We equip mine-rescue stations and need a tracked robot that searches coal workings after an accident, driven from a safe place over an optical fibre.
Crews should have the first units this season, so we cannot wait for long-lead tooling.

1. Volume: 20 a year, at a works cost of no more than €60,000 each.
2. The maker is a small sheet-metal and machining shop. No part-specific moulds or press dies; two fitters do all the assembly.
3. Ready to run, no more than 110 kg, so that a crew can carry it.
4. Folded, it passes a 700 x 700 mm opening and is no longer than 1,200 mm.
5. It travels at 0.4 m/s or more, climbs a 35 degree slope and a 250 mm step, and can raise either end when it grounds on rubble.
6. Four hours of searching on one charge. Station chargers are 48 V.
7. It works in methane, coal dust and water at 0 to 40 °C. It must not ignite gas, even when one of its own protections fails. Sealing to IP67. Mine rules bar aluminium, and plastics must not hold a static charge.
8. It sends back picture, sound, methane and carbon monoxide readings. It carries at least 250 m of our 3 mm fibre cable, which must pay out without snatching.
9. An emergency stop on the robot halts all motion but leaves picture and readings alive.
10. The camera sees from at least 900 mm above the ground and turns through at least 270 degrees. Leave capacity for 0.5 kg of extra instruments beside it. It keeps its position when power is lost.

The designer's answer:

**What the mine asks of it**

I carry 127 kg through the sums: hull with drives, tracks, battery and handles 86, wheels 14, flippers 18, arm and head 6, spool 3.

- Slope: 127 × 9.81 × (sin 35° + 0.15 cos 35°) = 868 N, or 434 N a track. At a pitch radius of 115 mm that is 50 N m.
- Raising itself: a quarter of the weight on a flipper tip, 311 N × 0.289 m = 90 N m.
- A 3 g landing shared by four corners: 930 N each.
- Four hours from 48 V, 20 Ah: 960 Wh / 4 = 240 W on average.

**Keeping gas out, and the main layout**

| Choice | Taken | Rejected, and why |
|---|---|---|
| Protection | Thin hull under nitrogen | Flameproof hull: an explosion at 1 MPa puts 328 kN on the 364 x 900 opening; the nitrogen's 2 kPa limit puts 0.66 kN there |
| Climbing | Two tracks, four flippers | Tracks alone: for an axle above a 250 mm step they would stand over 500 mm high |
| Flipper motors | Beside the shaft, geared | In line: 252 mm remain between the shafts' inner ends, and two motors need 372 |
| Track | Bought toothed belts | Moulded rubber: needs a mould, which the brief rules out |
| Arm lift | Worm | Spur gears: need a brake inside the sealed lift |

Only the battery has a flameproof case, as it is live before the purge. An intrinsically safe loop runs through the key switch and the pressure switches of hull and arm. Below 200 Pa it opens a two-pole relay in that case, and everything outside but the loop itself goes dead. Nitrogen from a store outside purges the robot; the 0.8 l bottle aboard only makes up leaks.

**One axle, two motions**

Each corner has a hollow 50 mm wheel shaft in two 6010 bearings. The 25 mm flipper shaft turns inside it on needle bearings. The wheel has 36 teeth of 20 mm and the flipper's root pulley 72 of 10 mm. Both feed 720 mm a turn, so one motor moves all three belts of a side at one speed.

The motors reach past the hull's middle. Left and right therefore lie one above the other, with 3.5 mm between the track motors and 7.7 mm between the flipper motors.

| Axis | Needs | Has |
|---|---|---|
| Track | 50 N m | 1.27 × 25 × 0.9 × 3 × 0.94 = 80 N m, rated 70; 3000 / 75 = 40 rpm |
| Flipper | 90 N m | 0.48 × 91 × 0.7 × 6.67 × 0.94 = 190 N m, limited to 100 |
| Lift | 32 N m | 6 × 24 × 0.33 = 47.5 N m, rated 40 |
| Pitch (pan needs less) | (1.0 kg × 0.07 + 0.5 kg × 0.13) × 9.81 = 1.3 N m | 1.4 × 2 × 0.9 = 2.5 N m |

The lift's need is 2.8 kg, extra instruments included, at 637 mm plus the 3.8 kg arm, its centre taken at 400 mm.

The flipper gearhead's 45 N m peak corresponds to 280 N m at the flipper. On the last gear that is 280 / 0.054 = 5.2 kN. Over 20 mm of face at module 2 and a form factor of 0.31, the root stress is about 420 MPa, so the gears are case-hardened. The shaft's 19 mm square sees about 200 MPa. Every pinion on a track or flipper motor has a bearing at its outer end, so the gearhead does not carry the tooth force alone.

**Tracks that live with dirt and heat**

The rear axle slides 5 mm each way. An M5 bolt at 0.8 N m pulls 0.8 / (0.2 × 0.005) = 800 N, or 400 N in each run of the track.

Acetal plates close both sides of each track. Over the 450 mm between their bolts they grow about 0.9 mm more than the steel in 20 K. The rear bolts locate them, and slots at the front give 1.2 mm each way.

**An arm that stays where it is**

The worm's lead angle is atan(2 / 22) = 5.2°. Friction of 0.1 on its 20° flanks already gives 6.1°, and the gearhead's friction adds to that, so the worm holds without a brake; the price, at a friction of 0.17, is an efficiency of about a third. A lug in a notch ends the 90° travel and carries the stowed arm. The head's cables run through the hollow shafts and the arm, so none hangs outside.

Four M3 threads on the head's top take the extra instruments. They are blind, so that the nitrogen stays in. With instruments up to 70 mm tall the folded robot still passes the 700 mm opening.

**Materials and processes for twenty a year**

| Pieces | Material | Process, and what it asks |
|---|---|---|
| Hull tub, sides | S355, 2 mm | Punched or laser-cut, bent, welded; ribs by a standard turret tool |
| Cover, head case | DC01, 1.2 and 1.5 mm | Folded, corners welded |
| Drive plates | S235 | Laser-cut; bearing and pillar seats cut in one set-up |
| Gears | 16MnCr5 | Hobbed at one module, case-hardened, bores ground |
| Shafts | 42CrMo4 | Turned; bearing seats of wheel and flipper shafts ground; the needles' tracks still need hardening |
| Wheels, pulleys | Acetal | Turned, tooth gaps milled |
| Flipper arms | S355, 6 mm | Laser-cut, square hole broached |
| Bearing housings | 11SMnPb30 | Turned, flats and face groove milled, drilled in a jig |
| Spool | PVC | Sawn pipe, turned flanges, cemented |

The cost aim settles most of this. Moulded wheels or a cast hull would need tools that 80 or 20 pieces a year cannot repay. Motors, gearheads, belts, bevel gears, worm wheel, bearings, seals and all electronics but two circuit boards are bought.

**Power, data and fibre**

A contactor feeds six servo drives, and its coil runs through the stop button. The same button cuts the rail of lift, pitch and pan. The 24 V converter sits ahead of the contactor, so the link survives a stop. Each lead through the sealing plate has a gas-tight connector and a loop of slack, so the plate can be lifted and unplugged.

The spool holds 12 layers of 60 turns at a mean diameter of 126 mm: 285 m even if the layers do not nest, and about 300 m if they do. A sprung pad brakes it lightly.

**Building and servicing it**

1. Weld, leak-test and paint the hull, then screw on its handles.
2. Press bearings, seals and shafts into their housings on the bench, then bolt them to the hull.
3. Fit the bench-built track drives, then the flipper drives, the lower of each pair first.
4. Lower in the wired tray, then the battery, which lifts out alone.
5. Fit and tension the tracks, then the flippers.
6. Build arm, lift and spool onto the cover; draw the arm's cable through.
7. Fit sealing plate and cover, purge and test.

Two sprung folding handles on each end wall let four people carry the robot, so that nobody lifts it by its arm or flippers. With the heaviest battery case each holds 137 / 4 = 34 kg, or 336 N, at 65 mm from the wall. The two bosses under a handle are 72 mm apart, so the upper one is pulled with 336 × 65 / 72 = 300 N. Folded, the handles reach 509 mm from the robot's middle and the tracks 510; handles that stood out further would meet a step first.

**Check against the brief**

| Need | Verdict |
|---|---|
| 20 a year, no special tooling, two fitters | Tooling met: sheet, bar, tube and bought parts; the fitters' hours to be tested; first units this season not shown, as delivery and certification times have yet to be asked |
| €60,000 | Not costed, parts and hours to be priced before release; served by bought belts and gearheads, a thin hull and one module for all hobbed gears |
| 110 kg | Missed: 127 kg estimated; the battery's case may add 5 to 10 kg; the four carrying handles are to be load-tested |
| 700 x 700 opening | Met: 625 wide, 625 high with the arm down, head level and flippers upright |
| 1,200 mm folded | Met: 1,032 mm over the button guard |
| 0.4 m/s | Met: 0.48 m/s |
| 35° slope | Torque met; grip to be tested |
| 250 mm step | To be tested; a flipper at 45° puts its tip axle 336 mm up |
| Raise either end | Met in torque, 90 of 100 N m, or 97 with the heaviest battery case; the drive itself gives 190 |
| Four hours, 48 V | To be tested; holds up to a 240 W average at full capacity, less when cold or aged, not for steady climbing; the chargers' end voltage is to be asked of the buyer |
| No ignition | To be tested and certified; a switch stuck closed would leave the power on after a leak, so hull and arm each need a second one, and how fast charge and heat die away after a cut-off has to be worked out |
| IP67 | Hull to be tested, after its flat walls are worked out for the 9.8 kPa of 1 m of water; both sintered breathers pass water to the pressure sensors and need watertight membranes; gas cells, rotary joint and pressure switches are bought to IP67, as IP65 withstands jets but not immersion |
| 0 to 40 °C | To be tested; the plates have room to grow, but 20 K changes the wheels' girth by 720 × 0.0001 × 20 = 1.4 mm under steel-corded tracks, and the tension that results has to be calculated |
| No aluminium, no static | Aluminium met: none in the parts list. Static met for made plastic parts and belts; bought fittings and fibre cable to be tested |
| Picture, sound, gas readings | Met: camera, microphone and both gas cells; the cells' response time behind their watertight membranes to be tested |
| 250 m of fibre | Met: 285 m; smooth pay-out to be tested, with the drag of the sealed rotary joint and past the rear handles, behind which slack fibre can catch |
| Stop leaves the link | Met: the converter sits ahead of the contactor |
| 900 mm view, 270° | Met: 1,064 mm and 300° |
| 0.5 kg extra | Met: 1.3 of 2.5 N m in pitch, on four threads of its own |
| Holds without power | Lift met at rest, to be tested under shaking; the head relies on gearhead friction, to be tested |

Trade-offs, some still open:

- The flippers have no slip clutch. A 3 g landing on a pair that carries half the weight asks 270 of 280 N m, and a battery 10 kg heavier would use up that margin; on a single tip it overloads the gearhead. Each flipper drive therefore needs a slip clutch.
- The worm wheel bears the rated load, 40 / 0.024 = 1.7 kN or about 134 MPa at the root against the bronze's 160, but not a hard pull on the head; the lift needs a clutch too.
- The fibre has no winding motor or guide; it is wound in by crank or drill.
- Loss of nitrogen cuts the data link too; whether crews can work with that is a question for the buyer.

**What I do next**

I take 17 kg out of the steel in hull, corner drives and flippers, or 22 to 27 kg with the battery's case. Where, and what strength it costs, has to be worked out piece by piece. The model that follows doesn't have this change yet. It holds up the release, and so do the clutches, hardened needle tracks, second pressure switches and breather membranes, the load test of the handles and the tests of the rotary joint's drag and the gas cells' response time.

design.py (build123d, millimetres) builds the pieces and their assembly, and ends with product, the parts list, where each made piece names the folder of its shop programs. Its other words: bodies: what moves as one, the first standing still; joins: how the copies of a body hold; joints: a tree, each at 0 in the pose drawn; stops: copies that meet at the end of a range; couples: gears, screws, belts and cables; followers: pushed along until they touch; rolls: how it runs on the floor; springs: their two ends; cables: drawn only; order: each copy with the way it comes from, and how far; show: about six seconds of the product at work; along: threaded on before the wire is fixed; yearly: how many are made in a year; spec: the ratings, loads, sizes and flows of such a product; drives: what moves each axis; tools: tool points with their payload. Part 1 of 5:

FILE: design.py
"""Mine search robot: pressurised hull, two tracks, four flippers, fibre spool and a camera head on a raising arm."""

from math import acos, asin, atan2, cos, degrees, hypot, pi, radians, sin, sqrt, tan

from build123d import *


class Round:
    """A turned form: steps of (diameter, end station) outside and inside, beginning at the station `start`.

    (d, end, d at the end) is a cone, a diameter of 0 inside is solid. The piece's own origin is at `start`.
    """

    def __init__(self, start, outside, inside=(), edge=0.5):
        self.start, self.end, self.edge = start, outside[-1][1], edge
        self.length = self.end - start
        self.outside, self.inside = outside, inside or [(0, self.end)]
        self.d = max(step[0] for step in outside)
        self.at = Pos(0, 0, start)

    def z(self, station):
        return station - self.start

    def corners(self, steps):
        starts = [self.start, *(step[1] for step in steps)]
        points = [p for z, (d, end, *cone) in zip(starts, steps) for p in ((d / 2, self.z(z)), ((cone or [d])[0] / 2, self.z(end)))]
        return [p for p, before in zip(points, [None, *points]) if p != before]

    def line(self, way):
        """(radius, z) along the outside (1) or inside (-1), with a lead-in chamfer at every edge but those of grooves."""
        own, other = (self.corners(steps) for steps in (self.outside, self.inside)[::way])
        path, out = [other[0], *own, other[-1]], []
        for before, (r, z), after in zip(path, path[1:], path[2:]):
            face, run = (before, after) if before[1] == z else (after, before)
            groove = face in own and any(way * q >= way * r - 3 for q, at in own if 0 < (z - at) * (run[1] - z) / (abs(run[1] - z) or 1) < 3 and q != face[0])
            size = round(min(self.edge, 0.35 * abs(face[0] - r), 0.35 * abs(run[1] - z)), 1)
            if r and size and face[1] == z and run[0] == r and way * face[0] < way * r and not groove:
                pair = [(r - way * size, z), (r, z + (size if run[1] > z else -size))]
                out += pair if face is before else pair[::-1]
            else:
                out.append((r, z))
        return out

    def section(self):
        return half_section(self.line(1) + self.line(-1)[::-1])


def polar(radius, angle, about=(0, 0)):
    return about[0] + radius * cos(radians(angle)), about[1] + radius * sin(radians(angle))


# ---- Standard sizes
M3, M4, M5, M6, M8 = 3, 4, 5, 6, 8
PITCH = {M3: 0.5, M4: 0.7, M5: 0.8, M6: 1.0, M8: 1.25}
CLEAR = {M3: 3.4, M4: 4.5, M5: 5.5, M6: 6.6, M8: 9.0}
SINK = 2.24  # ISO 10642 head, in diameters
PLAY, SLIP, BONDED, LIGHT_PRESS, PRESS, PLASTIC_PRESS = 0.1, 0.02, 0.04, 0.01, 0.05, 0.08  # on the diameter
NEEDLE_SEAT, NEEDLE_PIN = 0.015, 0.004  # under size: drawn cups take an N6 bore and an h5 pin
BEARINGS = {"6010": (50, 80, 16), "6812": (60, 78, 10), "6805": (25, 37, 7), "6802": (15, 24, 5), "6801": (12, 21, 5), "7201": (12, 32, 10), "7001": (12, 28, 8)}
BIG_KEY, BOSS_KEY, COUNTER_KEY, HEAD_KEY = (8, 7, 16, 4.0), (8, 7, 32, 4.0), (4, 4, 10, 2.5), (3, 3, 8, 1.8)  # DIN 6885: width, height, length, depth in the shaft
KEY_ROOM = 0.3
BONDED_SEALS, BONDED_SEAL_T = {M3: (3.6, 7.5), M4: (4.5, 7), M5: (5.7, 9), M6: (6.7, 11)}, 1  # steel washers with a rubber lip: bore, outside
SPRING_PIN, WORM_PIN = (2.5, 10), (2.5, 12)  # ISO 8752
STANDOFF_D, STANDOFF_L, BOARD_T = 4.2, 8, 1.6
PLUG_AT = STANDOFF_L + BOARD_T + 6  # the mouths of the boards' sockets

# ---- Hull
HULL_W, HULL_L, FLOOR_Z, RIM_Z = 400, 980, 65, 245
TUB_T, SIDE_T, RIM_T, BEND_R = 2, 2, 3, 2
WALL_OUT = HULL_W / 2
WALL_IN = WALL_OUT - SIDE_T
TUB_H = RIM_Z - RIM_T - FLOOR_Z
OPENING = (364, 900)
RIB_W, RIB_H = 8, 3  # flat top and height of every pressed rib
END_RIB_L, END_RIB_Z = 340, (133, 185)
BOSS = Round(0, [(20, 8)], edge=1)
END_BOSS_X, END_BOSS_Z = 115, (95, 167)  # clear of the ribs; each pair carries a handle
HANDLE_PLATE, HANDLE_BAIL, HANDLE_BAR = (50, 92, 3), (128, 58), 8  # folded, it lies behind the ends of the tracks
HANDLE_HOLES = [(0, side * (END_BOSS_Z[1] - END_BOSS_Z[0]) / 2) for side in (-1, 1)]
PANEL_D, PANEL_DEPTH, PANEL_Z = 22, 34, 218  # fittings in the rear wall, M22 x 1.5
PANEL_SEAL_D, PANEL_SEAL_T, PANEL_SEAL_SET = 28, 1.5, 1.2
PANEL_X = {"Stop button": -110, "Key switch": -40, "Charge socket": 40, "Purge valve": 110}
GUARD_D, GUARD_WALL, GUARD_L = 48, 2, 30  # round the stop button
GASKET_T, GASKET_SET, LID_T, FLANGE_T = 3, 2, 1.5, 2
LID_Z = RIM_Z + GASKET_SET
LID_TOP = LID_Z + LID_T
RIM_BOSS = Round(234, [(11.5, RIM_Z - RIM_T), (10, LID_Z)])  # blind, and a stop for the gasket
LID_SIZE = (HULL_W, 938)
SCREW_X, SCREW_Y, COVER_SCREW_HOLE = 192, 461, 6
COVER_SCREWS = [(x, y) for x in (-SCREW_X, SCREW_X) for y in (-SCREW_Y, -310, -155, 0, 155, 310, SCREW_Y)] + [(x, y) for x in (-90, 90) for y in (-SCREW_Y, SCREW_Y)]

# ---- Cover
COVER_W, COVER_L, COVER_Z, COVER_T = 368, 904, 335, 1.2
COVER_H = COVER_Z - LID_TOP - FLANGE_T
RELIEF, SEAM = 0.5, 0.2  # at the corners of folded boxes, closed by the weld
SCUPPER, SCUPPER_Y = (40, 6), (-390, -80, 390)  # water leaves the cover by three slots in its left wall and one in its rear wall
COVER_RIB_Z, COVER_END_RIB_L, COVER_SIDE_RIB_L = (269, 304), 292, 730
TOP_RIB_PITCH, TOP_RIB_END = 54, 415
TOP_RIBS = [((k - 2.5) * TOP_RIB_PITCH, *run) for k in range(5) for run in ((-TOP_RIB_END, -222), (-30, TOP_RIB_END if k < 3 else 175))]
TOP_RIBS.append((2.5 * TOP_RIB_PITCH, -TOP_RIB_END, 175))

# ---- Tracks. Stations are distances from the robot's middle plane, along the axles
AXLE_Y, AXLE_Z = 380, 132
T20 = dict(pitch=20, under=1.425, back=8, tooth=(10.15, 6.5, 5), gap=(13, 7.4, 6.3), corner=3.2)  # DIN 7721, with 5 of tread on its back; tooth and gap: root, tip, depth
T10 = dict(pitch=10, under=0.93, back=2, tooth=(5.3, 3.5, 2.5), gap=(6.6, 3.8, 3.4), corner=1.6)  # DIN 7721
WHEEL_TEETH, ROOT_TEETH, TIP_TEETH, BELT_TEETH = 36, 72, 34, 112  # wheel and root pulley both feed 720 a turn
WHEEL_R, ROOT_R, TIP_R = (teeth * belt["pitch"] / (2 * pi) for teeth, belt in ((WHEEL_TEETH, T20), (ROOT_TEETH, T10), (TIP_TEETH, T10)))
TRACK_AT, TRACK_W, CHEVRON_PITCH, CHEVRON_W, CHEVRON_SWEEP = 208, 54, 60, 8, 11
TRACK_MID, TRACK_GUIDE, TRACK_SLIDE = TRACK_AT + TRACK_W / 2, (13, 5.3), 5  # the guide rib; the rear corners slide so far each way to tension the track
BAFFLE_T, BAFFLE_R, BAFFLE_HOLE, BAFFLE_IN, BAFFLE_OUT, BAFFLE_SEAT = 3, 117, 136, 204, 263, 13  # their edges lie 4 under the track's back
BAFFLE_BOLTS = [(y, z - AXLE_Z) for y in (-225, 225) for z in (85, 212)]
SLIDING_BOLTS, LOCATING_BOLTS = BAFFLE_BOLTS[:2], BAFFLE_BOLTS[2:]  # acetal grows more than the hull, so baffles and runners slide on the front bolts
GROWTH, SEAT_PLAY = 1.2, 0.3  # each way along their slots; by which each seat is longer than its sheet is thick
BLOCK = Round(188, [(12, WALL_OUT), (20, BAFFLE_IN), (BAFFLE_SEAT, BAFFLE_IN + BAFFLE_T)])
RUNNER_T, RUNNER_L, RUNNER_H, RUNNER_WINDOW, RUNNER_END_R = 12, 620, 215, (192, 171), 120
RUNNER_AT = TRACK_AT + (TRACK_W - RUNNER_T) / 2
SLEEVE_D = 10
SLEEVE = Round(BLOCK.end, [(BAFFLE_SEAT, BLOCK.end + SEAT_PLAY), (16, 210), (13, RUNNER_AT - SEAT_PLAY / 2), (SLEEVE_D, TRACK_MID)],
               [(CLEAR[M6], TRACK_MID)], 0.3)  # takes the bolt's force off the plastic
BAFFLE_BUSH = Round(BAFFLE_OUT, [(BAFFLE_SEAT, BAFFLE_OUT + BAFFLE_T), (18, 267.5)], [(CLEAR[M6], 267.5)], 0)
STRIP_L, STRIP_H, STRIP_T, STRIP_UP = 660, 36, 4.5, 82

# ---- Corner unit, four alike: z outward along the axle, x toward the middle of the hull
SHAFT_D, HOLLOW_D, PIN_D, SHAFT_END = 25, 50, 12, 306.4
PIN_SEAT = PIN_D + SLIP
MODULE, BACKLASH = 2, 0.1
PINION_Z, LARGE_Z, IDLER_Z, COMPOUND_Z = 18, 54, 60, 40
COUNTER_AT = (MODULE * (PINION_Z + LARGE_Z) / 2, 0)
IDLER_AT = (MODULE * (IDLER_Z + LARGE_Z) / 2, 0)
FLIPPER_MOTOR_ANGLE, TRACK_MOTOR_ANGLE = 31, 24  # off the level, so that left and right motors pass each other
FLIPPER_MOTOR_AT = polar(MODULE * (PINION_Z + COMPOUND_Z) / 2, FLIPPER_MOTOR_ANGLE, COUNTER_AT)
TRACK_MOTOR_AT = polar(MODULE * (PINION_Z + IDLER_Z) / 2, TRACK_MOTOR_ANGLE, IDLER_AT)
PILLARS, FAR_PILLAR, PILLAR_R, SPIGOT_D, SPIGOT_L = [(55, 50), (55, -50)], (186, -22), 11, 10, 1.5
PLATE_T, BASE_T, MOTOR_PLATE_AT, MID_PLATE_AT = 6, 10, 106, 161
BASE_AT = WALL_IN - BASE_T
HOUSING_D, HOUSING_PCD, HOUSING_FLATS, WHEEL_PCD, WHEEL_SEAT = 90, 106, 130, 68, 44
HOUSING_SCREWS = [polar(HOUSING_PCD / 2, 30 + 60 * k) for k in range(6)]
DRAW_EAR, DRAW_DEPTH, DRAW_AT = (73, 16), 18, BASE_AT + BASE_T / 2  # a bolt through the rear wall draws each rear corner back by this ear: reach, width
HOUSING_FACE, WHEEL_WEB, ROOT_AT, PULLEY_W, ARM_AT, ARM_T, WASHER_T = 204, 252, 271, 14.5, 287, 6, 1.5
BEARING_AT, SEAL_AT, NEEDLE_AT = (186, 212), 230, (163, 261)
HOUSING = Round(186, [(HOUSING_D, WALL_OUT), (144, HOUSING_FACE), (87, 238)], [(80 - LIGHT_PRESS, 202), (72, 212), (80 - LIGHT_PRESS, 238)])
FACE_GROOVE, GROOVE_STRETCH = (123, 2.7, 1.6), 14  # for the O-ring under the housing's flange: middle diameter, width, depth; oblong, to enclose the wall's slots
WHEEL_SHAFT = Round(163, [(HOLLOW_D + LIGHT_PRESS, 166.35), (47, 168.5), (HOLLOW_D + LIGHT_PRESS, 228), (55, 244), (84, WHEEL_WEB), (WHEEL_SEAT, ARM_AT - WASHER_T - PLAY)],
                    [(32 - NEEDLE_SEAT, 183), (30.5, 261), (32 - NEEDLE_SEAT, ARM_AT - WASHER_T - PLAY)])
DRIVE_GEAR = Round(168.5, [(MODULE * (LARGE_Z + 2), 184.5), (58, 186)], [(HOLLOW_D + LIGHT_PRESS + SLIP, 186)])
SHAFT_SPACER = Round(168.5, [(58, 186)], [(HOLLOW_D + PLAY, 186)])
IDLER_GEAR = Round(167.5, [(30, 169), (MODULE * (IDLER_Z + 2), 184), (30, 187.5)], [(18 - NEEDLE_SEAT, 187.5)])
IDLER_PIN_L, COUNTERSHAFT_L = 36, 60
# The two gearheads: pilot, screws and their circle, shaft (diameter, length) and its key, and the whole motor's diameter and length
FLIPPER_HEAD = dict(pilot=28, screw=M4, circle=40, shaft=(12, 30), key=(4, 4, 20, 2.5), d=52, length=186)
TRACK_HEAD = dict(pilot=40, screw=M5, circle=52, shaft=(14, 35), key=(5, 5, 25, 3.0), d=60, length=215)
# Each pinion ends in a journal for an outer bearing, which takes the mesh's force off the gearhead
PINION, TRACK_PINION = (Round(7, [(MODULE * (PINION_Z + 2), 22), (28, 27), (25 + LIGHT_PRESS, 34)], [(head["shaft"][0] + SLIP, 34)]) for head in (FLIPPER_HEAD, TRACK_HEAD))
JOURNAL_AT, JOURNAL_SEAT, JOURNAL_CLEAR = PINION.outside[1][1], 37 - LIGHT_PRESS, 33
FLOATING_SEAT = 37 + SLIP  # H7: a track pinion's bearing is pressed on at the bench, and its outer ring slides into the base plate
OUTRIGGER_R, OUTRIGGER_ANGLE, OUTRIGGER_T, OUTRIGGER_BOSS = 33, 131, 8, 9
OUTRIGGER_PILLARS = [polar(way * OUTRIGGER_R, OUTRIGGER_ANGLE, FLIPPER_MOTOR_AT) for way in (1, -1)]
PINION_SCREW_AT = 24.5
COUNTER_D, COUNTER_KEY_AT = 28, 118.5
COUNTER_WHEEL = Round(112.5, [(MODULE * (COMPOUND_Z + 2), 124.5)], [(COUNTER_D, 124.5)])
COUNTER_NEEDLE_AT = (127, 147.5)  # clear of the pressed-on wheel
COUNTER_PINION = Round(COUNTER_WHEEL.start, [(COUNTER_D + PRESS, COUNTER_WHEEL.end), (30.5, 140), (MODULE * (PINION_Z + 2), 160.5)], [(18.2, 126), (18 - NEEDLE_SEAT, 160.5)], 0.3)
DRIVE_SQUARE, SQUARE_HOLE = 19, (19.05, 2)  # on both ends of the flipper shaft; the hole: across flats, corner
DRIVE_KEY_AT, POT_SHAFT_D, POT_L = 177.5, 6, 16
FLIPPER_GEAR = Round(140, [(MODULE * (LARGE_Z + 2), 160), (44, WHEEL_SHAFT.start - WASHER_T - PLAY)],
                     [(DRIVE_SQUARE, 156), (SHAFT_D, WHEEL_SHAFT.start - WASHER_T - PLAY)])
FLIPPER_SHAFT = Round(126, [(POT_SHAFT_D, 134), (18, 138.7), (17, FLIPPER_GEAR.start), (SHAFT_D - SLIP, SHAFT_END)])
SQUARE_RUNS = [(FLIPPER_GEAR.start, FLIPPER_GEAR.inside[0][1] + 0.2), (ARM_AT - 0.2, SHAFT_END)]
COUPLING = Round(113.5, [(16, 133.5)], [(POT_SHAFT_D, 133.5)])
SHORT_SPACER, LONG_SPACER = (Round(a - SPIGOT_L, [(SPIGOT_D - SLIP, a), (14, b), (SPIGOT_D - SLIP, b + SPIGOT_L)], [(CLEAR[M6], b + SPIGOT_L)], 0.3)
                             for a, b in ((MID_PLATE_AT + PLATE_T, BASE_AT), (MOTOR_PLATE_AT + PLATE_T, MID_PLATE_AT)))
LIGHTENING = {"Drive gear": (18, 78, 8), "Idler gear": (31, 73, 6), "Flipper gear": (25, 71, 6), "Counter wheel": (13, 52, 8),  # holes: diameter, circle, count
              "Main wheel": (50, 144, 6), "Root pulley": (48, 142, 8), "Idle pulley": (48, 142, 8)}
GEAR_RECESS = (69, 24, 9)  # in the flipper gear's inner face: middle diameter, width, depth
WHEEL_D, WHEEL_RIM = 2 * (WHEEL_R - T20["under"]), 261.5
WHEEL = Round(208.5, [(WHEEL_D, 228), (WHEEL_D - 13, 242), (WHEEL_D, WHEEL_RIM), (90, ROOT_AT)], [(197, WHEEL_WEB), (WHEEL_SEAT + PLAY, ROOT_AT)])

# ---- Flipper
FLIPPER_L = 288.6  # centres of the 1120 belt
FRONT_DOWN, REAR_UP = 7.5, 17.5
BELT_W, CLEAT_COUNT, CLEAT_H, CLEAT_W, GUIDE_W, GUIDE_H = 38, 40, 6, (10, 7), 8, 5.5
ARM_MID = ARM_AT + ARM_T / 2
OUTER_AT = ROOT_AT + BELT_W - PULLEY_W
OUTER_END = OUTER_AT + PULLEY_W
ROOT_D, TIP_D = 2 * (ROOT_R - T10["under"]), 2 * (TIP_R - T10["under"])
CLAMP_RING = Round(276, [(82, 279)], [(54, 279)], 0)
ROOT_PULLEY = Round(ROOT_AT, [(ROOT_D, ROOT_AT + PULLEY_W)], [(WHEEL_SEAT + PLAY, CLAMP_RING.start), (CLAMP_RING.d + 1, ROOT_AT + PULLEY_W)])
ROOT_PHASE = 180 / ROOT_TEETH
HUB_PCD, HUB_BEARING_AT, TIP_BEARING_AT, TIP_BOLT_AT, TENSION_SLOT = 46, 296, 298, 297, 8
# An O-ring in the groove of each seat still grips the bearing when the plastic is warm
IDLE_PULLEY = Round(OUTER_AT, [(ROOT_D, OUTER_END)], [(72, HUB_BEARING_AT), (78 - PLASTIC_PRESS, 299.6), (81, 302.3), (78 - PLASTIC_PRESS, 306), (88, OUTER_END)])
IDLE_POCKET, KEY_HOLE_D = 9.5, 7  # its pockets lie on the inner side; a key reaches the housing's screws through one of them
TIP_PULLEY = Round(OUTER_AT, [(TIP_D, OUTER_END)], [(32, TIP_BEARING_AT), (37 - PLASTIC_PRESS, 300.2), (40, 302.9), (37 - PLASTIC_PRESS, 305), (64, OUTER_END)])
ARM_HUB = Round(ARM_AT + ARM_T, [(65, HUB_BEARING_AT), (60 + LIGHT_PRESS, SHAFT_END)], [(DRIVE_SQUARE, SHAFT_END)])
HUB_CAP = Round(ARM_HUB.end, [(86, 307.9)], [(CLEAR[M8], 307.9)], 0)
TIP_HUB = Round(ARM_AT + ARM_T, [(25 + LIGHT_PRESS, 305), (28, 306), (62, OUTER_END)], [(CLEAR[M8], TIP_BOLT_AT), (19, OUTER_END)])
TIP_HUB_HOLES = (5, 50, 6)  # diameter, circle, count
ARM_OUTLINE = [(0, 0, 40), (62, -76, 14), (FLIPPER_L, 0, 43), (62, 76, 14)]
ARM_WINDOWS = [(48, 104, 22, 52), (118, 185, 44, 40), (197, 252, 40, 29)]  # from, to, half height at each end
ARM_EYE_D, ARM_EYE_AT = 14, (135, 60)
ARM_TIP_HOLES = (20, 27)  # three, between the tip pulleys: diameter, distance from the axle

# ---- Arm lift: stations of the shaft are x, those of the worm run forward from the shaft
LIFT_Y, LIFT_Z, WORM_X, ARM_ANGLE = 385, 368, 69, 30
LIFT_RANGE = (-15, 75)
WORM_MODULE, WORM_D, WORM_WHEEL_Z, WORM_THREAD = 2, 22, 24, 13
WORM_LEAD = pi * WORM_MODULE
WORM_DROP = (WORM_MODULE * WORM_WHEEL_Z + WORM_D) / 2
WORM_GROOVE = WORM_LEAD / 2 + BACKLASH  # its width on the pitch line
LIFT_BARREL = Round(32, [(58, 100)], [(40, 49), (32, 52), (37 - LIGHT_PRESS, 59), (53.5, 100)])
BARREL_WINDOW, BARREL_CABLE_AT, BARREL_CABLE_D, BARREL_SCREW_AT, BARREL_SCREW_ANGLES = (29.5, 20.5), 42, 8, 93, (30, 90, 150)  # window: width, distance from the axis
ARM_CABLE_D = 5
CABLE_BUSH = (ARM_CABLE_D, 8.7, 8)  # squeezed between cable and barrel, it keeps the arm's nitrogen in: bore, outside, length
BARREL_PLUG = Round(30, [(58, 32), (40 - BONDED, 35)])
LIFT_CAP = Round(78, [(53.45, 86.5), (50.3, 89.2), (53.45, 100), (58, 103)], [(39, 84), (37 - LIGHT_PRESS, 91), (33, 94.5), (38, 96), (47, 103)])
STOP_LUG = (75, 105)  # angles of the cap's lug, which stands in a notch of the shaft's collar: it ends the travel, and carries the stowed arm
LIFT_BORE = SHAFT_D + LIGHT_PRESS + SLIP
LIFT_SHAFT = Round(52, [(SHAFT_D + LIGHT_PRESS, 77), (28.5, LIFT_CAP.start), (49, 83), (28.5, 84), (SHAFT_D + LIGHT_PRESS, 148)], [(12.5, 148)])
PLUG_THREAD, PLUG_THREAD_L = (14, 1.5), 13  # in the shaft's end
WORM_WHEEL = Round(59, [(28.5, 61), (52.6, 77)], [(LIFT_BORE, 77)], 0.3)
LIFT_BEARING_AT, LIFT_KEY_AT, LIFT_SEAL_AT = (52, 84), (68, 114), 96
WORM_HOUSING = Round(-37, [(44, 32), (60, 40), (51.95, 50.5), (48.8, 53.2), (51.95, 56)], [(0, -34), (24, -32), (28 - LIGHT_PRESS, -24), (29, 23.5), (32 - LIGHT_PRESS, 56)])
WORM_TIP, WORM_NECK, WORM_RUN = WORM_D + 2 * WORM_MODULE, 16, 18
# The worm's tail slides into its bearing, which lies at the blind end of the housing
WORM = Round(-32, [(12 - SLIP, -24), (WORM_NECK, -WORM_RUN), (WORM_NECK, -WORM_THREAD, WORM_TIP), (WORM_TIP, WORM_THREAD), (WORM_TIP, WORM_RUN, WORM_NECK), (WORM_NECK, 24),
                   (12 + LIGHT_PRESS, 34), (11.5, 35.1), (12 + LIGHT_PRESS, 52)], edge=0.3)
WORM_BEARING_AT, ADAPTER_PCD = (-32, 24), 43
WORM_CLIP_AT = WORM_BEARING_AT[1] + BEARINGS["7201"][2]
WORM_SHIM = (22, 32, 0.5)  # DIN 988, between front bearing and cup; picked to give the angular pair 0.02 to 0.05 of end play
MOTOR_CUP = Round(WORM_CLIP_AT + WORM_SHIM[2], [(31.95, 56), (51, 60)], [(29, 55), (16, 60)])
CUP_GAS_AT, CUP_GAS_HOLE = polar(16.5, 22.5), (6, 7)  # lets the nitrogen on to the arm: diameter, depth
MOTOR_CASE = Round(40, [(60, 85), (60, 125, 42), (42, 170), (42, 180, 30)], [(52, 64.5), (44, 85), (44, 120, 36), (36, 170), (0, 180)])
CASE_SCREW_AT, CASE_SCREW_ANGLES, LIFT_GLAND_AT, LIFT_PORT_ANGLES = 45, (210, 270, 330), 75, (307, 233)  # the ports: gas in, pressure switch
SPOT_FACE_R, GLAND_FACE_D, PORT_FACE_D = 28.4, 18, 14  # flat seats for their seals
SMALL_PILOT, SMALL_PCD, SMALL_SHAFT_L, SMALL_PIN_AT = 16, 22, 22, 16
WORM_PIN_AT = MOTOR_CUP.end - SMALL_PIN_AT
WORM_SLOT = (4, WORM_PIN[0] + PLAY)  # the motor's pin floats in it, so that no thrust reaches the gearhead: length, width
LIFT_MOTOR_D, LIFT_MOTOR_L, LIFT_MOTOR_SHAFT, HEAD_MOTOR_D, HEAD_MOTOR_L, HEAD_MOTOR_SHAFT = 32, 108, 8, 28, 76, 6
FOOT_T, FOOT_HALF, FOOT_REAR, FOOT_NOSE, FOOT_SCREW_X, FOOT_SCREW_AT = 3, 47, -48, 194, 37, (-38, 33, 150)
LIFT_SCREWS = [(x, at) for at in FOOT_SCREW_AT for x in (-FOOT_SCREW_X, FOOT_SCREW_X)]
LIFT_WINDOW = (62, -39, 182)  # in the cover: width, from, to
CHANNEL_T, CHANNEL_W, CHANNEL_H, CHANNEL_RUN = 2, 92, 35, (-62, 192)  # under the cover, with a beam across its front end

# ---- Arm and head case: s runs along the arm from the lift axis
# The lip seal runs on the boss, so that the keyway lies inside the sealed room; the plug, screwed into the shaft, clamps the boss against the bearing
ARM_BOSS = Round(91, [(28.5, 95.5), (36, 104), (42, 151)], [(LIFT_BORE, 151)])
BOSS_GROOVE, SPANNER_HOLES = (36.7, 2, 1.15), (4, 1.8, 26)  # for the O-ring under the plug: middle diameter, width, depth; in the plug: diameter, depth, distance
BOSS_PLUG = Round(138, [(PLUG_THREAD[0], 148.5), (11.7, ARM_BOSS.end), (42, 155)], edge=1)
TUBE_X, TUBE_D, TUBE_WALL, TUBE_FROM, TUBE_TO, BOSS_CABLE_HOLE = 121, 30, 2, 14, 470, 12
CASE_X, CASE_W, CASE_FROM, CASE_TO, CASE_H, CASE_T = 23, 235, 462, 577, 55, 1.5
CASE_L, CASE_RIM_T, CASE_LID_T, CASE_RIM_W = CASE_TO - CASE_FROM, 3, 1, 12
FOAM_T, FOAM_SET, SHIM_D = 1.5, 1, 6  # the gaskets of head case and sensor head; shims under the lid's screws are its stops
CASE_WALL_H = 51
CASE_LID_AT = CASE_WALL_H + CASE_RIM_T + FOAM_SET
LID_SCREWS = [(x * (CASE_W - CASE_RIM_W) / 2, y * (CASE_L - CASE_RIM_W) / 2)
              for xs, ys in (((-1, -0.5, 0, 0.5, 1), (-1, 1)), ((-1, 1), (-1 / 3, 1 / 3))) for x in xs for y in ys]
COLLAR, COLLAR_T, COLLAR_X = (44, 47), 3, -4.2  # spreads the tube's moment on the case's wall
PORT_X, PORT_UP, PORT_D = 126, 10, 8
HEAD_BOARD, HEAD_BOARD_X, BOARD_INSET, HEAD_SENSOR_AT, CASE_VENT_UP = (110, 76), -48, 5, (-44, 8), 38
CASE_VENT_X = HEAD_BOARD_X + HEAD_SENSOR_AT[0]
HEAD_PLUGS = {"arm": (30, 30), "pitch motor": (2, 30), "pan motor": (-34, -30), "pan": (-18, -30), "pitch": (-2, -30), "sensors": (26, -30)}

# ---- Pitch and pan: two like bevel boxes, z along the output shaft, the motor toward -x
PITCH_S, PAN_X = 637, 29
PITCH_RANGE, PAN_RANGE = (-92, 28), (-150, 150)  # at 28 the panned head still clears the case's lid
BEVEL_MODULE, BEVEL_PINION_Z, BEVEL_WHEEL_Z, BEVEL_FACE = 1, 12, 24, 4
BARREL_D, BOX_D, BOX_PCD, NECK_PCD, WIRE_R, WIRE_HOLE = 38, 46, 37, 26, 18.5, 6
BOX_BODY = Round(-32, [(BOX_D, 28)], [(29, -8), (0, 28)], 1)
PITCH_BODY = Round(-32, [(BOX_D, 21), (BOX_D, 24, 40)], [(29, -8), (0, 24)], 1)
BOX_BARREL = Round(-50, [(BARREL_D - BONDED, 25)], [(34, -20), (33, 12), (21, 14), (24 - LIGHT_PRESS, 25)])
BOX_DOWEL, BOX_DOWEL_AT = (3, 6), 16.8  # through body and barrel: it sets the bevel gears' mounting distance
STOP_PIN, STOP_PIN_AT, STOP_R, STOP_GROOVE, STOP_MIDDLE = (3, 8), 23.3, 15.5, (3.4, 2), 15  # pins of the shaft's flange run in an arc in the barrel's end: width, depth
BOX_CAP = Round(-52, [(BARREL_D, -50), (33.95, -44.9), (32.4, -43.5), (33.95, -42.5)], [(0, -50), (30, -42.5)])
CAP_SCREW_AT = -47
HEAD_SHAFT = Round(-38, [(8, -29.5), (12 + LIGHT_PRESS, -28.1), (11.5, -27), (12 + LIGHT_PRESS, -5), (15 + LIGHT_PRESS, 19), (17, 26.5), (37, 32)], [(WIRE_HOLE, 32)], 0.3)
RING_POT_D = 22
# The bulkhead's skirt stands between the bevel wheel and the wires, which pass it by a flat
BULKHEAD = Round(-38, [(33.95, -20), (27.4, -3)], [(RING_POT_D + PLAY, -28.5), (21 - LIGHT_PRESS, -22), (18, -20), (25.4, -3)], 0.3)
BULKHEAD_FLAT, SKIRT_NOTCH = BULKHEAD.outside[1][0] / 2, (10, -8)  # the pinion's way in: distance from the axis, station
BOX_BEARING_AT, BOX_SEAL_AT, BOX_KEY_AT, BOX_SCREW_AT = (-27, 14), 21, -14, -34
POT_FLAT, BULKHEAD_PIN_HOLE = 3.6, M3 + PLAY  # a flat turns the potentiometer's rotor; the screw that pins the bulkhead clamps its case
MOTOR_FLANGE = Round(-37, [(BOX_D, -32), (28.95, -30)], [(SMALL_PILOT, -30)], 0.3)
PITCH_STEM = Round(CASE_TO - PITCH_S, [(52, -56), (BOX_D, -37)], [(29, -37)])
MOTOR_TUBE = Round(-122, [(42, -41), (52, -32)], [(0, -118), (39, -37), (BOX_D + 0.05, -32)], 1)
MOTOR_FRAME, MOTOR_FRAME_T, TUBE_SCREW_AT = (52, 46), 4, -34.5
BEVEL_PIN_AT, MOTOR_FRAME_AT = MOTOR_FLANGE.start + SMALL_PIN_AT, PITCH_STEM.start - CASE_T - MOTOR_FRAME_T
LINER_RUNS = {"Shaft liner": (HEAD_SHAFT.start, 43.5), "Stem liner": (MOTOR_FRAME_AT - 1, BOX_BODY.start), "Flange liner": (MOTOR_FLANGE.start, BOX_BODY.start)}  # guard the wires
LINERS = {name: Round(start, [(WIRE_HOLE + 0.2, end)], [(WIRE_HOLE - 1, end)], 0) for name, (start, end) in LINER_RUNS.items()}
PITCH_X = PAN_X + BOX_BODY.end + HEAD_SHAFT.end
HEAD_W, HEAD_H, HEAD_T, POST_L, FACE_T, HEAD_BACK = 162, 54, 1.5, 55, 3, 28
HEAD_D, FACE_OPENING = POST_L + HEAD_T, (136, 42)
HEAD_POSTS = [(x, y) for x in (-75, 75) for y in (-21, 21)]
INSTRUMENT_THREADS = [(x, HEAD_BACK + z) for x in (-50, 50) for z in (-15, 15)]  # on the head's top, for extra instruments
CAMERA_D, CAMERA_THREAD, LAMP_D, LAMP_THREAD, LAMP_X = 38, 32, 21, 16, 49
CELL_D, CELL_X = 16, (-36, 0, 36)  # gas cells and microphone in the back
HEAD_PORT_X = 58  # the purge leaves here, and by a bleed screw in the pan motor's tube
RING_T, RING_SET = 1, 0.8  # sealing rings under camera, lamps, cells and microphone
NUT_RING_T = 3

# ---- Spool: stations run outward from the outer face of each flange
SPOOL_Y, SPOOL_Z, SPOOL_X, SPOOL_D, SPOOL_WINDOW = -127, 367, (-132, 62), 170, (200, 166)
CORE_D, CORE_WALL, SPOOL_FLANGE_T, FIBRE_D, WOUND_D = 90, 5, 7, 3, 162
CORE_L = SPOOL_X[1] - SPOOL_X[0] - 2 * SPOOL_FLANGE_T
SPOOL_FLANGE = Round(-22, [(CORE_D - 2 * CORE_WALL - PLAY, -SPOOL_FLANGE_T), (SPOOL_D, 0)], [(12, 0)], 1)
SUPPORT_AT, LEFT_SUPPORT_AT, SUPPORT_T, SUPPORT_R, SUPPORT_HALF, SUPPORT_SCREW, SUPPORT_TOP_AT, SUPPORT_TOP_ANGLE = 6, 32, 12, 16, 20, 12, 8.5, 35
PIVOT = Round(-22, [(12.06, 0), (14.5, SUPPORT_AT), (12 + LIGHT_PRESS, SUPPORT_AT + SUPPORT_T)], [(6, SUPPORT_AT + SUPPORT_T)], 0.3)
CRANK_PIVOT = Round(-22, [(12.06, 0), (14.5, LEFT_SUPPORT_AT), (12 + LIGHT_PRESS, LEFT_SUPPORT_AT + SUPPORT_T), (11, 56)], edge=0.3)
CRANK_SQUARE = (8, 10)  # takes a crank or a drill, to wind the fibre in: across flats, length
HAND_HOLE_D, HAND_HOLE_AT = 40, 45  # in the core, where the tether is spliced to the rotary joint's pigtail
DRAG_PAD, DRAG_DROP, DRAG_POCKET = Round(0, [(10, 14)], [(0, 2), (7.6, 14)]), 21, (10.2, 10)  # a spring presses it on the right flange, under the axis
DRAG_SPRING = dict(wire=1.0, outer=7.2, active_coils=8, free_length=18, fitted_length=SUPPORT_AT + DRAG_POCKET[1] - DRAG_PAD.inside[0][1])
BRACKET_AT, BRACKET_T, BRACKET_W, BRACKET_FOOT, BRACKET_TOP, BRACKET_CORNER, BRACKET_SCREW = 42, 2, 44, 20, 12, 12, (31, 15)
GROMMET_AT, GROMMET_HOLE = (116, -50), 8

# ---- Electrics on the tray, gas system on the sealing plate
TRAY_T, TRAY_W, TRAY_Y = 1.5, 352, (-160, 44)
TRAY_Z = FLOOR_Z + TUB_T + BOSS.length
TRAY_TOP = TRAY_Z + TRAY_T
TRAY_SCREWS = [(x, y) for x in (-164, 164) for y in (-146, 30)]
MAIN_BOARD, MAIN_BOARD_AT = (120, 110), (0, -100)
MAIN_PLUGS = {"coil": (-40, 47), "supply": (-22, 47), "stop": (-6, 47), "modem": (14, 47), "barrier": (38, 47),
              "front left": (-40, -47), "rear left": (-24, -47), "drives": (-4, -47), "rear right": (24, -47), "front right": (40, -47),
              "pressure": (48, -8), "oxygen": (48, 8), "arm": (-44, 8), "lift motor": (-44, -16)}
BATTERY, BATTERY_AT, BATTERY_FOOT = (290, 160, 125), (0, 130), (348, 3)  # its feet: width over both, thickness
BATTERY_SCREWS = [(x, y) for x in (-164, 164) for y in (-60, 60)]
UNITS = {  # size, places; each is held by two M4 screws from below
    "Servo drive": ((26, 100, 75), [(side * x, -95) for x in (78, 108, 138) for side in (1, -1)]),
    "Contactor": ((46, 56, 60), [(-134, 0)]),
    "Fuse holder": ((48, 60, 30), [(-82, 0)]),
    "Converter": ((64, 64, 30), [(-22, 0)]),
    "Fibre modem": ((46, 64, 28), [(44, 0)]),
    "Safety barrier": ((18, 64, 70), [(86, 0)]),
    "Pressure sensor": ((26, 32, 24), [(122, -20)]),
    "Oxygen sensor": ((26, 32, 34), [(122, 20)]),
}
UNIT_INSET = 8
BOTTLE_D, BOTTLE_X, BOTTLE_Y, STRAP_X, STRAP_SCREW, STRAP_T, STRAP_W = 76, (-160, 60), -360, (-100, 40), 51, 2, 20
VALVE, VALVE_AT = (36, 56, 48), (120, -270)
SWITCH, SWITCHES_AT = (36, 48, 26), [(-120, 100), (-60, 100)]  # pressure switches of hull and arm
LID_PLUGS, FEED_D, FEED_RUN = {"arm": (20, 300), "lift motor": (140, 240), "fibre": (140, 60), "valve": (60, -250), "pilot": (-100, 10)}, 16, (-20, 26)
LID_PORTS, LID_VENT, STANDPIPE, GLAND_D = [(20, -285), (-120, 170)], (160, -20), 55, 12  # the hull's ports: gas in, pressure switch
FILL_X, PURGE_X, FILL_Z = -166, 166, 287  # in the cover's rear wall: the bottle is filled at one, and a store of nitrogen purges the robot through the other


def frame(origin, x, z):
    return Location(Plane(origin, x, z))


# ---- Where the units lie
CORNER_NAMES = ["front right", "front left", "rear right", "rear left"]
CORNER_SIGNS = [(1, -1), (-1, -1), (1, 1), (-1, 1)]
CORNERS = [frame((0, end * AXLE_Y, AXLE_Z), (0, -end, 0), (side, 0, 0)) for side, end in CORNER_SIGNS]
FLIPPER_ANGLES = [180 + FRONT_DOWN, 180 - FRONT_DOWN, 180 + REAR_UP, 180 - REAR_UP]
FLIPPERS = [corner * Rot(0, 0, angle) for corner, angle in zip(CORNERS, FLIPPER_ANGLES)]
TIP_SIDES = [Pos(FLIPPER_L, 0, 0), Pos(FLIPPER_L, 0, 2 * ARM_MID) * Rot(180, 0, 0)]  # outer, inner
TIPS = [flipper * side for flipper in FLIPPERS for side in TIP_SIDES]
RIGHT_SIDE = frame((0, 0, AXLE_Z), (0, 1, 0), (1, 0, 0))
SIDES = [RIGHT_SIDE, frame((0, 0, AXLE_Z), (0, -1, 0), (-1, 0, 0))]
LIFT = frame((0, LIFT_Y, LIFT_Z), (0, 1, 0), (1, 0, 0))
LIFT_TURN = 360 - ARM_ANGLE  # the keys point away from the arm
LIFTED = LIFT * Rot(0, 0, LIFT_TURN)
WORM_AXIS = frame((WORM_X, LIFT_Y, LIFT_Z - WORM_DROP), (1, 0, 0), (0, -1, 0))
FOOT = frame((WORM_X, LIFT_Y, COVER_Z), (-1, 0, 0), (0, 0, 1))  # its y runs forward
ARM = Pos(0, LIFT_Y, LIFT_Z) * Rot(-ARM_ANGLE, 0, 0)
ARM_WAY = (0, -cos(radians(ARM_ANGLE)), sin(radians(ARM_ANGLE)))
CASE = ARM * Pos(CASE_X, -(CASE_FROM + CASE_TO) / 2, -CASE_H / 2)
PITCH_Y, PITCH_Z = LIFT_Y + PITCH_S * ARM_WAY[1], LIFT_Z + PITCH_S * ARM_WAY[2]
BOXES = PITCH_BOX, PAN_BOX = [frame((PITCH_X, PITCH_Y, PITCH_Z), ARM_WAY, (-1, 0, 0)), Pos(PAN_X, PITCH_Y, PITCH_Z)]
BOX_TURNS = [-ARM_ANGLE, 0]
OUTPUTS = [box * Rot(0, 0, turn) for box, turn in zip(BOXES, BOX_TURNS)]
INPUTS = [box * Rot(0, 90, 0) for box in BOXES]  # z along the motor
HEAD = frame((PAN_X, PITCH_Y + HEAD_BACK, PITCH_Z + HEAD_SHAFT.end + HEAD_H / 2), (1, 0, 0), (0, -1, 0))
SPOOL_ENDS = SPOOL_LEFT, SPOOL_RIGHT = [frame((x, SPOOL_Y, SPOOL_Z), (0, side, 0), (side, 0, 0)) for x, side in zip(SPOOL_X, (-1, 1))]
SUPPORTS = [end * Pos(0, 0, at) for end, at in zip(SPOOL_ENDS, (LEFT_SUPPORT_AT, SUPPORT_AT))]
FLIP = Rot(180, 0, 0)


# ---- Sketches and cutters that several pieces share

def half_section(points):
    with BuildSketch() as half:
        Polygon(*points, align=None)
    return Plane.XZ * half.sketch


def wrapped(circles):
    """The outline of a band laid round circles (x, y, r), listed against the clock."""
    ways = [atan2(b[1] - a[1], b[0] - a[0]) - acos((a[2] - b[2]) / hypot(b[0] - a[0], b[1] - a[1])) for a, b in zip(circles, circles[1:] + circles[:1])]
    with BuildSketch() as outline:
        with BuildLine():
            for (x, y, r), (nx, ny, nr), come, go in zip(circles, circles[1:] + circles[:1], map(degrees, ways[-1:] + ways), map(degrees, ways)):
                CenterArc((x, y), r, come, (go - come) % 360)
                Line(polar(r, go, (x, y)), polar(nr, go, (nx, ny)))
        make_face()
    return outline.sketch


def ring_of(circle, count, start=0.0):
    return [polar(circle / 2, start + 360 * k / count) for k in range(count)]


def sector(inner, outer, start, end, corner):
    """A part of a ring, with round corners."""
    with BuildSketch() as ring:
        with BuildLine():
            for radius in (inner, outer):
                CenterArc((0, 0), radius, start, end - start)
            for angle in (start, end):
                Line(polar(inner, angle), polar(outer, angle))
        make_face()
        fillet(ring.vertices(), corner)
    return ring.sketch


def ring_groove(middle, width, z, stretch=0):
    with BuildSketch() as groove:
        for d, mode in ((middle + width, Mode.ADD), (middle - width, Mode.SUBTRACT)):
            SlotCenterToCenter(stretch, d, mode=mode) if stretch else Circle(d / 2, mode=mode)
    return Pos(0, 0, z) * groove.sketch


def radial(angle, radius, z):
    """A place on a round piece's side, with z pointing outward."""
    return Rot(0, 0, angle) * Pos(radius, 0, z) * Rot(0, 90, 0)


def drilled(d, depth):
    """A blind hole down from z = 0, with the drill's point."""
    return revolve_alone([(0, 0), (d / 2, 0), (d / 2, -depth), (0, -depth - 0.3 * d)])


def tapped(size, depth):
    """A blind tapped hole down from z = 0; the core hole goes two pitches further."""
    core, foot = (size - PITCH[size]) / 2, -depth - 2 * PITCH[size]
    return revolve_alone([(0, 0), (size / 2, 0), (size / 2, -depth), (core, -depth), (core, foot), (0, foot - 0.6 * core)])


def revolve_alone(points):
    return Solid.revolve(half_section(points).face(), 360, Axis.Z)


def shaft_keyseat(key, shaft_d, z):
    """The sketch of a keyseat on a shaft's +x side, lying on its floor."""
    with BuildSketch() as seat:
        SlotOverall(key[2], key[0])
    return radial(0, shaft_d / 2 - key[3], z) * seat.sketch


def keyway_top(key, shaft_d):
    return shaft_d / 2 - key[3] + key[1] + KEY_ROOM


def keyway(key, shaft_d):
    with BuildSketch() as way:
        Rectangle(keyway_top(key, shaft_d), key[0], align=(Align.MIN, Align.CENTER))
    return way.sketch


def square_hole():
    with BuildSketch() as hole:
        RectangleRounded(SQUARE_HOLE[0], *SQUARE_HOLE)
    return hole.sketch


def gap_flank(module, teeth, backlash, count=5):
    """(radius, half angle of the gap) up a 20 degree involute flank, from the root to just past the tip."""
    pitch_r = module * teeth / 2
    base, root, past = pitch_r * cos(radians(20)), pitch_r - 1.25 * module, pitch_r + 1.1 * module
    involute = lambda r: tan(acos(min(base / r, 1))) - acos(min(base / r, 1))
    half = lambda r: degrees((pi * module / 2 + backlash) / (2 * pitch_r) + involute(r) - involute(pitch_r))
    low = max(base, root)
    return [(r, half(r)) for r in [root] * (root < base) + [low + (past - low) * k / (count - 1) for k in range(count)]]


def tooth_gaps(module, teeth, z, backlash=BACKLASH):
    """The gaps of a spur gear whose first tooth points along +x."""
    flank = gap_flank(module, teeth, backlash)
    with BuildSketch() as gap:
        with BuildLine():
            for way in (1, -1):
                points = [polar(r, way * half) for r, half in flank]
                Spline(*points[-5:])
                if len(points) > 5:
                    Line(*points[:2])
            for (r, half), out in ((flank[0], 0), (flank[-1], module)):
                ThreePointArc(polar(r, half), (r + out / 2, 0), polar(r, -half))
        make_face()
    return Sketch([Pos(0, 0, z) * Rot(0, 0, (k + 0.5) * 360 / teeth) * gap.face() for k in range(teeth)])


def mesh(angle, teeth, other, toward):
    """How a gear of `other` teeth stands, when its mate stands at `angle` and it lies `toward` from that mate."""
    return toward + 180 + 180 / other - (angle - toward) * teeth / other


def pulley_gap(belt, teeth):
    """Corners of the gap at +x of a toothed pulley, from outside the rim round to outside it."""
    rim, (mouth, floor, depth) = teeth * belt["pitch"] / (2 * pi) - belt["under"], belt["gap"]
    side = [(rim + depth, mouth - floor / 2), (rim - depth, floor / 2)]
    return side + [(x, -y) for x, y in side[::-1]]


def pulley_gaps(belt, teeth):
    corners = pulley_gap(belt, teeth)
    corners[0], corners[3] = ([(a + 1.5 * b) / 2.5 for a, b in zip(corners[i], corners[k])] for i, k in ((1, 0), (2, 3)))
    with BuildSketch() as gap:
        Polygon(*map(tuple, corners), align=None)
        fillet(gap.vertices().group_by(Axis.X)[0], belt["corner"])
    return Sketch([Rot(0, 0, k * 360 / teeth) * gap.face() for k in range(teeth)])


def along_belt(root_r, tip_r, centres, count):
    """Evenly spaced places on a belt's pitch line, x pointing outward, the first behind the root pulley."""
    lean = asin((root_r - tip_r) / centres)
    arc, run = root_r * (pi / 2 + lean), centres * cos(lean)
    half, places = arc + run + tip_r * (pi / 2 - lean), []
    for k in range(count):
        s = 2 * half * min(k, count - k) / count
        turn = degrees(min(s, arc) / root_r + max(s - arc - run, 0) / tip_r) - 180
        x, y = polar(tip_r, turn, (centres, 0)) if s > arc + run else polar(max(s - arc, 0), turn + 90, polar(root_r, turn))
        way = 1 if k <= count / 2 else -1
        places.append(Location((x, way * y), way * turn))
    return places


def belt_band(root_r, tip_r, centres, inner, outer):
    with BuildSketch() as band:
        add(wrapped([(0, 0, root_r + outer), (centres, 0, tip_r + outer)]))
        add(wrapped([(0, 0, root_r + inner), (centres, 0, tip_r + inner)]), mode=Mode.SUBTRACT)
    return band.sketch


def toothed_band(belt, root_r, tip_r, centres, teeth):
    (root, tip, height), under = belt["tooth"], belt["under"]
    with BuildSketch() as band:
        add(belt_band(root_r, tip_r, centres, -under, belt["back"] - under))
        with Locations(*along_belt(root_r, tip_r, centres, teeth)):
            Polygon((0, -root / 2), (0, root / 2), (-under - height, tip / 2), (-under - height, -tip / 2), align=None)
    return band.sketch


def rib(length):
    """What a pressed rib adds above z = 0; the same, one sheet thickness lower, is its hollow."""
    with BuildPart() as bead:
        with BuildSketch():
            SlotOverall(length + 2 * RIB_H, RIB_W + 2 * RIB_H)
        extrude(amount=RIB_H, taper=45)
    return bead.part


def rib_hollow(length, thickness):
    with BuildPart() as hollow:
        with Locations((0, 0, -thickness)):
            add(rib(length))
    return hollow.part


def folded_box(length, width, height, thickness):
    """An open box folded from one sheet, its floor on z = 0. The walls along x run through; the others butt against them."""
    x, y = length / 2 - BEND_R - thickness, width / 2 - BEND_R - thickness
    with BuildPart() as outer:
        Box(length, width, height, align=(Align.CENTER, Align.CENTER, Align.MIN))
        fillet(outer.edges().group_by(Axis.Z)[0], BEND_R + thickness)
    with BuildPart() as room:
        with Locations((0, 0, thickness)):
            Box(length - 2 * thickness, width - 2 * thickness, height, align=(Align.CENTER, Align.CENTER, Align.MIN))
        fillet(room.edges().group_by(Axis.Z)[0], BEND_R)
    with BuildPart() as box:
        add(outer.part)
        add(room.part, mode=Mode.SUBTRACT)
        with GridLocations(2 * (x - RELIEF + 5), 2 * (y - RELIEF + 5), 2, 2):
            Box(10, 10, 2 * (BEND_R + thickness + RELIEF), mode=Mode.SUBTRACT)
        with GridLocations(length, width - 2 * thickness - SEAM, 2, 2):
            Box(2 * thickness + 1, SEAM, 2 * height + 2, mode=Mode.SUBTRACT)
    return box.part


def lightening(name):
    d, circle, count = LIGHTENING[name]
    with BuildSketch() as holes:
        with PolarLocations(circle / 2, count, 180 / count):
            Circle(d / 2)
    return holes.sketch


def board_holes(size):
    return [(x * (size[0] / 2 - BOARD_INSET), y * (size[1] / 2 - BOARD_INSET)) for x in (-1, 1) for y in (-1, 1)]


def unit_holes(size, at=(0, 0)):
    return [(at[0], at[1] + way * (size[1] / 2 - UNIT_INSET)) for way in (-1, 1)]


# How the gears stand, so that their teeth lie in each other's gaps
COMPOUND_TURNS = [mesh(angle, LARGE_Z, PINION_Z, 0) for angle in FLIPPER_ANGLES]
COMPOUNDS = [corner * Pos(*COUNTER_AT) * Rot(0, 0, turn) for corner, turn in zip(CORNERS, COMPOUND_TURNS)]
IDLER_TURN = mesh(0, LARGE_Z, IDLER_Z, 0)
IDLERS = [corner * Pos(*IDLER_AT) * Rot(0, 0, IDLER_TURN) for corner in CORNERS[:2]]
MOTORS = [corner * Pos(*FLIPPER_MOTOR_AT, MOTOR_PLATE_AT) for corner in CORNERS] + [corner * Pos(*TRACK_MOTOR_AT, MID_PLATE_AT) for corner in CORNERS[:2]]
PINION_MATES = [(turn, COMPOUND_Z, FLIPPER_MOTOR_ANGLE) for turn in COMPOUND_TURNS] + [(IDLER_TURN, IDLER_Z, TRACK_MOTOR_ANGLE)] * 2

PINION_TURNS = [toward - 90 + (mesh(turn, teeth, PINION_Z, toward) - toward + 90) % (360 / PINION_Z) for turn, teeth, toward in PINION_MATES]  # each set screw faces away from the mesh
PINIONS = [motor * Rot(0, 0, turn) for motor, turn in zip(MOTORS, PINION_TURNS)]
WORM_TURN = (90 + WORM_WHEEL_Z * (LIFT_TURN - 270)) % 360
WORM_TURNED = WORM_AXIS * Rot(0, 0, WORM_TURN)
BEVEL_PINIONS = [place * Rot(0, 0, (180 - turn * BEVEL_WHEEL_Z) / BEVEL_PINION_Z) for place, turn in zip(INPUTS, BOX_TURNS)]


# ---- Hull and cover

TUB_RIBS = [frame((0, end * HULL_L / 2, z - FLOOR_Z), (1, 0, 0), (0, end, 0)) for end in (-1, 1) for z in END_RIB_Z]


def make_hull_tub():
    with BuildPart() as tub:
        with BuildSketch(Plane.YZ) as profile:
            Rectangle(HULL_L, TUB_H, align=(Align.CENTER, Align.MIN))
            fillet(profile.vertices().group_by(Axis.Y)[0], BEND_R + TUB_T)
            with Locations((0, TUB_T)):
                RectangleRounded(HULL_L - 2 * TUB_T, 2 * TUB_H, BEND_R, align=(Align.CENTER, Align.MIN), mode=Mode.SUBTRACT)
        extrude(amount=WALL_IN, both=True)
        with Locations(*TUB_RIBS):
            add(rib(END_RIB_L))
            add(rib_hollow(END_RIB_L, TUB_T), mode=Mode.SUBTRACT)
        with BuildSketch(Plane.XZ):
            with Locations(*[(x, PANEL_Z - FLOOR_Z) for x in PANEL_X.values()]):
                Circle((PANEL_D + 0.5) / 2)
            with Locations((0, AXLE_Z - FLOOR_Z)), GridLocations(2 * DRAW_AT, 0, 2, 1):
                Circle(CLEAR[M5] / 2)
        extrude(amount=-HULL_L, mode=Mode.SUBTRACT)
    return tub.part


def make_hull_side():
    with BuildPart() as side:
        with BuildSketch() as plate:
            with Locations((0, FLOOR_Z - AXLE_Z)):
                Rectangle(HULL_L, TUB_H, align=(Align.CENTER, Align.MIN))
            fillet(plate.vertices().group_by(Axis.Y)[0], BEND_R + TUB_T)
            for d, places in ((HOUSING_D + 0.5, [(0, 0)]), (CLEAR[M6], HOUSING_SCREWS)):
                with Locations((-AXLE_Y, 0)), Locations(*places):
                    Circle(d / 2, mode=Mode.SUBTRACT)
                for x, y in places:
                    with Locations((AXLE_Y, y)):
                        SlotCenterToCenter(2 * (abs(x) + TRACK_SLIDE), d, mode=Mode.SUBTRACT)
            with Locations(*BAFFLE_BOLTS):
                Circle(BLOCK.outside[0][0] / 2 + 0.15, mode=Mode.SUBTRACT)
        extrude(amount=SIDE_T)
    return side.part


def screw_frame(size, opening, hole):
    """A flat frame with the holes of the cover screws."""
    with BuildSketch() as flat:
        RectangleRounded(*size, 2)
        if opening:
            RectangleRounded(*opening, 2, mode=Mode.SUBTRACT)
        with Locations(*COVER_SCREWS):
            Circle(hole / 2, mode=Mode.SUBTRACT)
    return flat.sketch


def make_hull_rim():
    with BuildPart() as rim:
        extrude(screw_frame((HULL_W, HULL_L), OPENING, RIM_BOSS.outside[1][0] + 0.2), RIM_T)
    return rim.part


def make_rim_boss():
    with BuildPart() as boss:
        revolve(RIM_BOSS.section(), Axis.Z)
        with Locations((0, 0, RIM_BOSS.length)):
            add(tapped(M5, 8), mode=Mode.SUBTRACT)
    return boss.part


def make_hull_boss():
    with BuildPart() as boss:
        revolve(BOSS.section(), Axis.Z)
        Hole(M6 / 2)
    return boss.part


def make_button_guard():
    with BuildPart() as guard:
        with BuildSketch():
            Circle(GUARD_D / 2)
            Circle(GUARD_D / 2 - GUARD_WALL, mode=Mode.SUBTRACT)
        extrude(amount=GUARD_L)
    return guard.part


def make_threaded_block():
    with BuildPart() as block:
        revolve(BLOCK.section(), Axis.Z)
        with Locations((0, 0, BLOCK.length)):
            add(tapped(M6, 12), mode=Mode.SUBTRACT)
    return block.part


def make_hull_gasket():
    with BuildPart() as gasket:
        extrude(screw_frame(LID_SIZE, OPENING, RIM_BOSS.outside[1][0] + 0.2), GASKET_T)
    return gasket.part


STRAP_SCREWS = [(x, BOTTLE_Y + y) for x in STRAP_X for y in (-STRAP_SCREW, STRAP_SCREW)]
LID_UNIT_SCREWS = unit_holes(VALVE, VALVE_AT) + [hole for at in SWITCHES_AT for hole in unit_holes(SWITCH, at)]
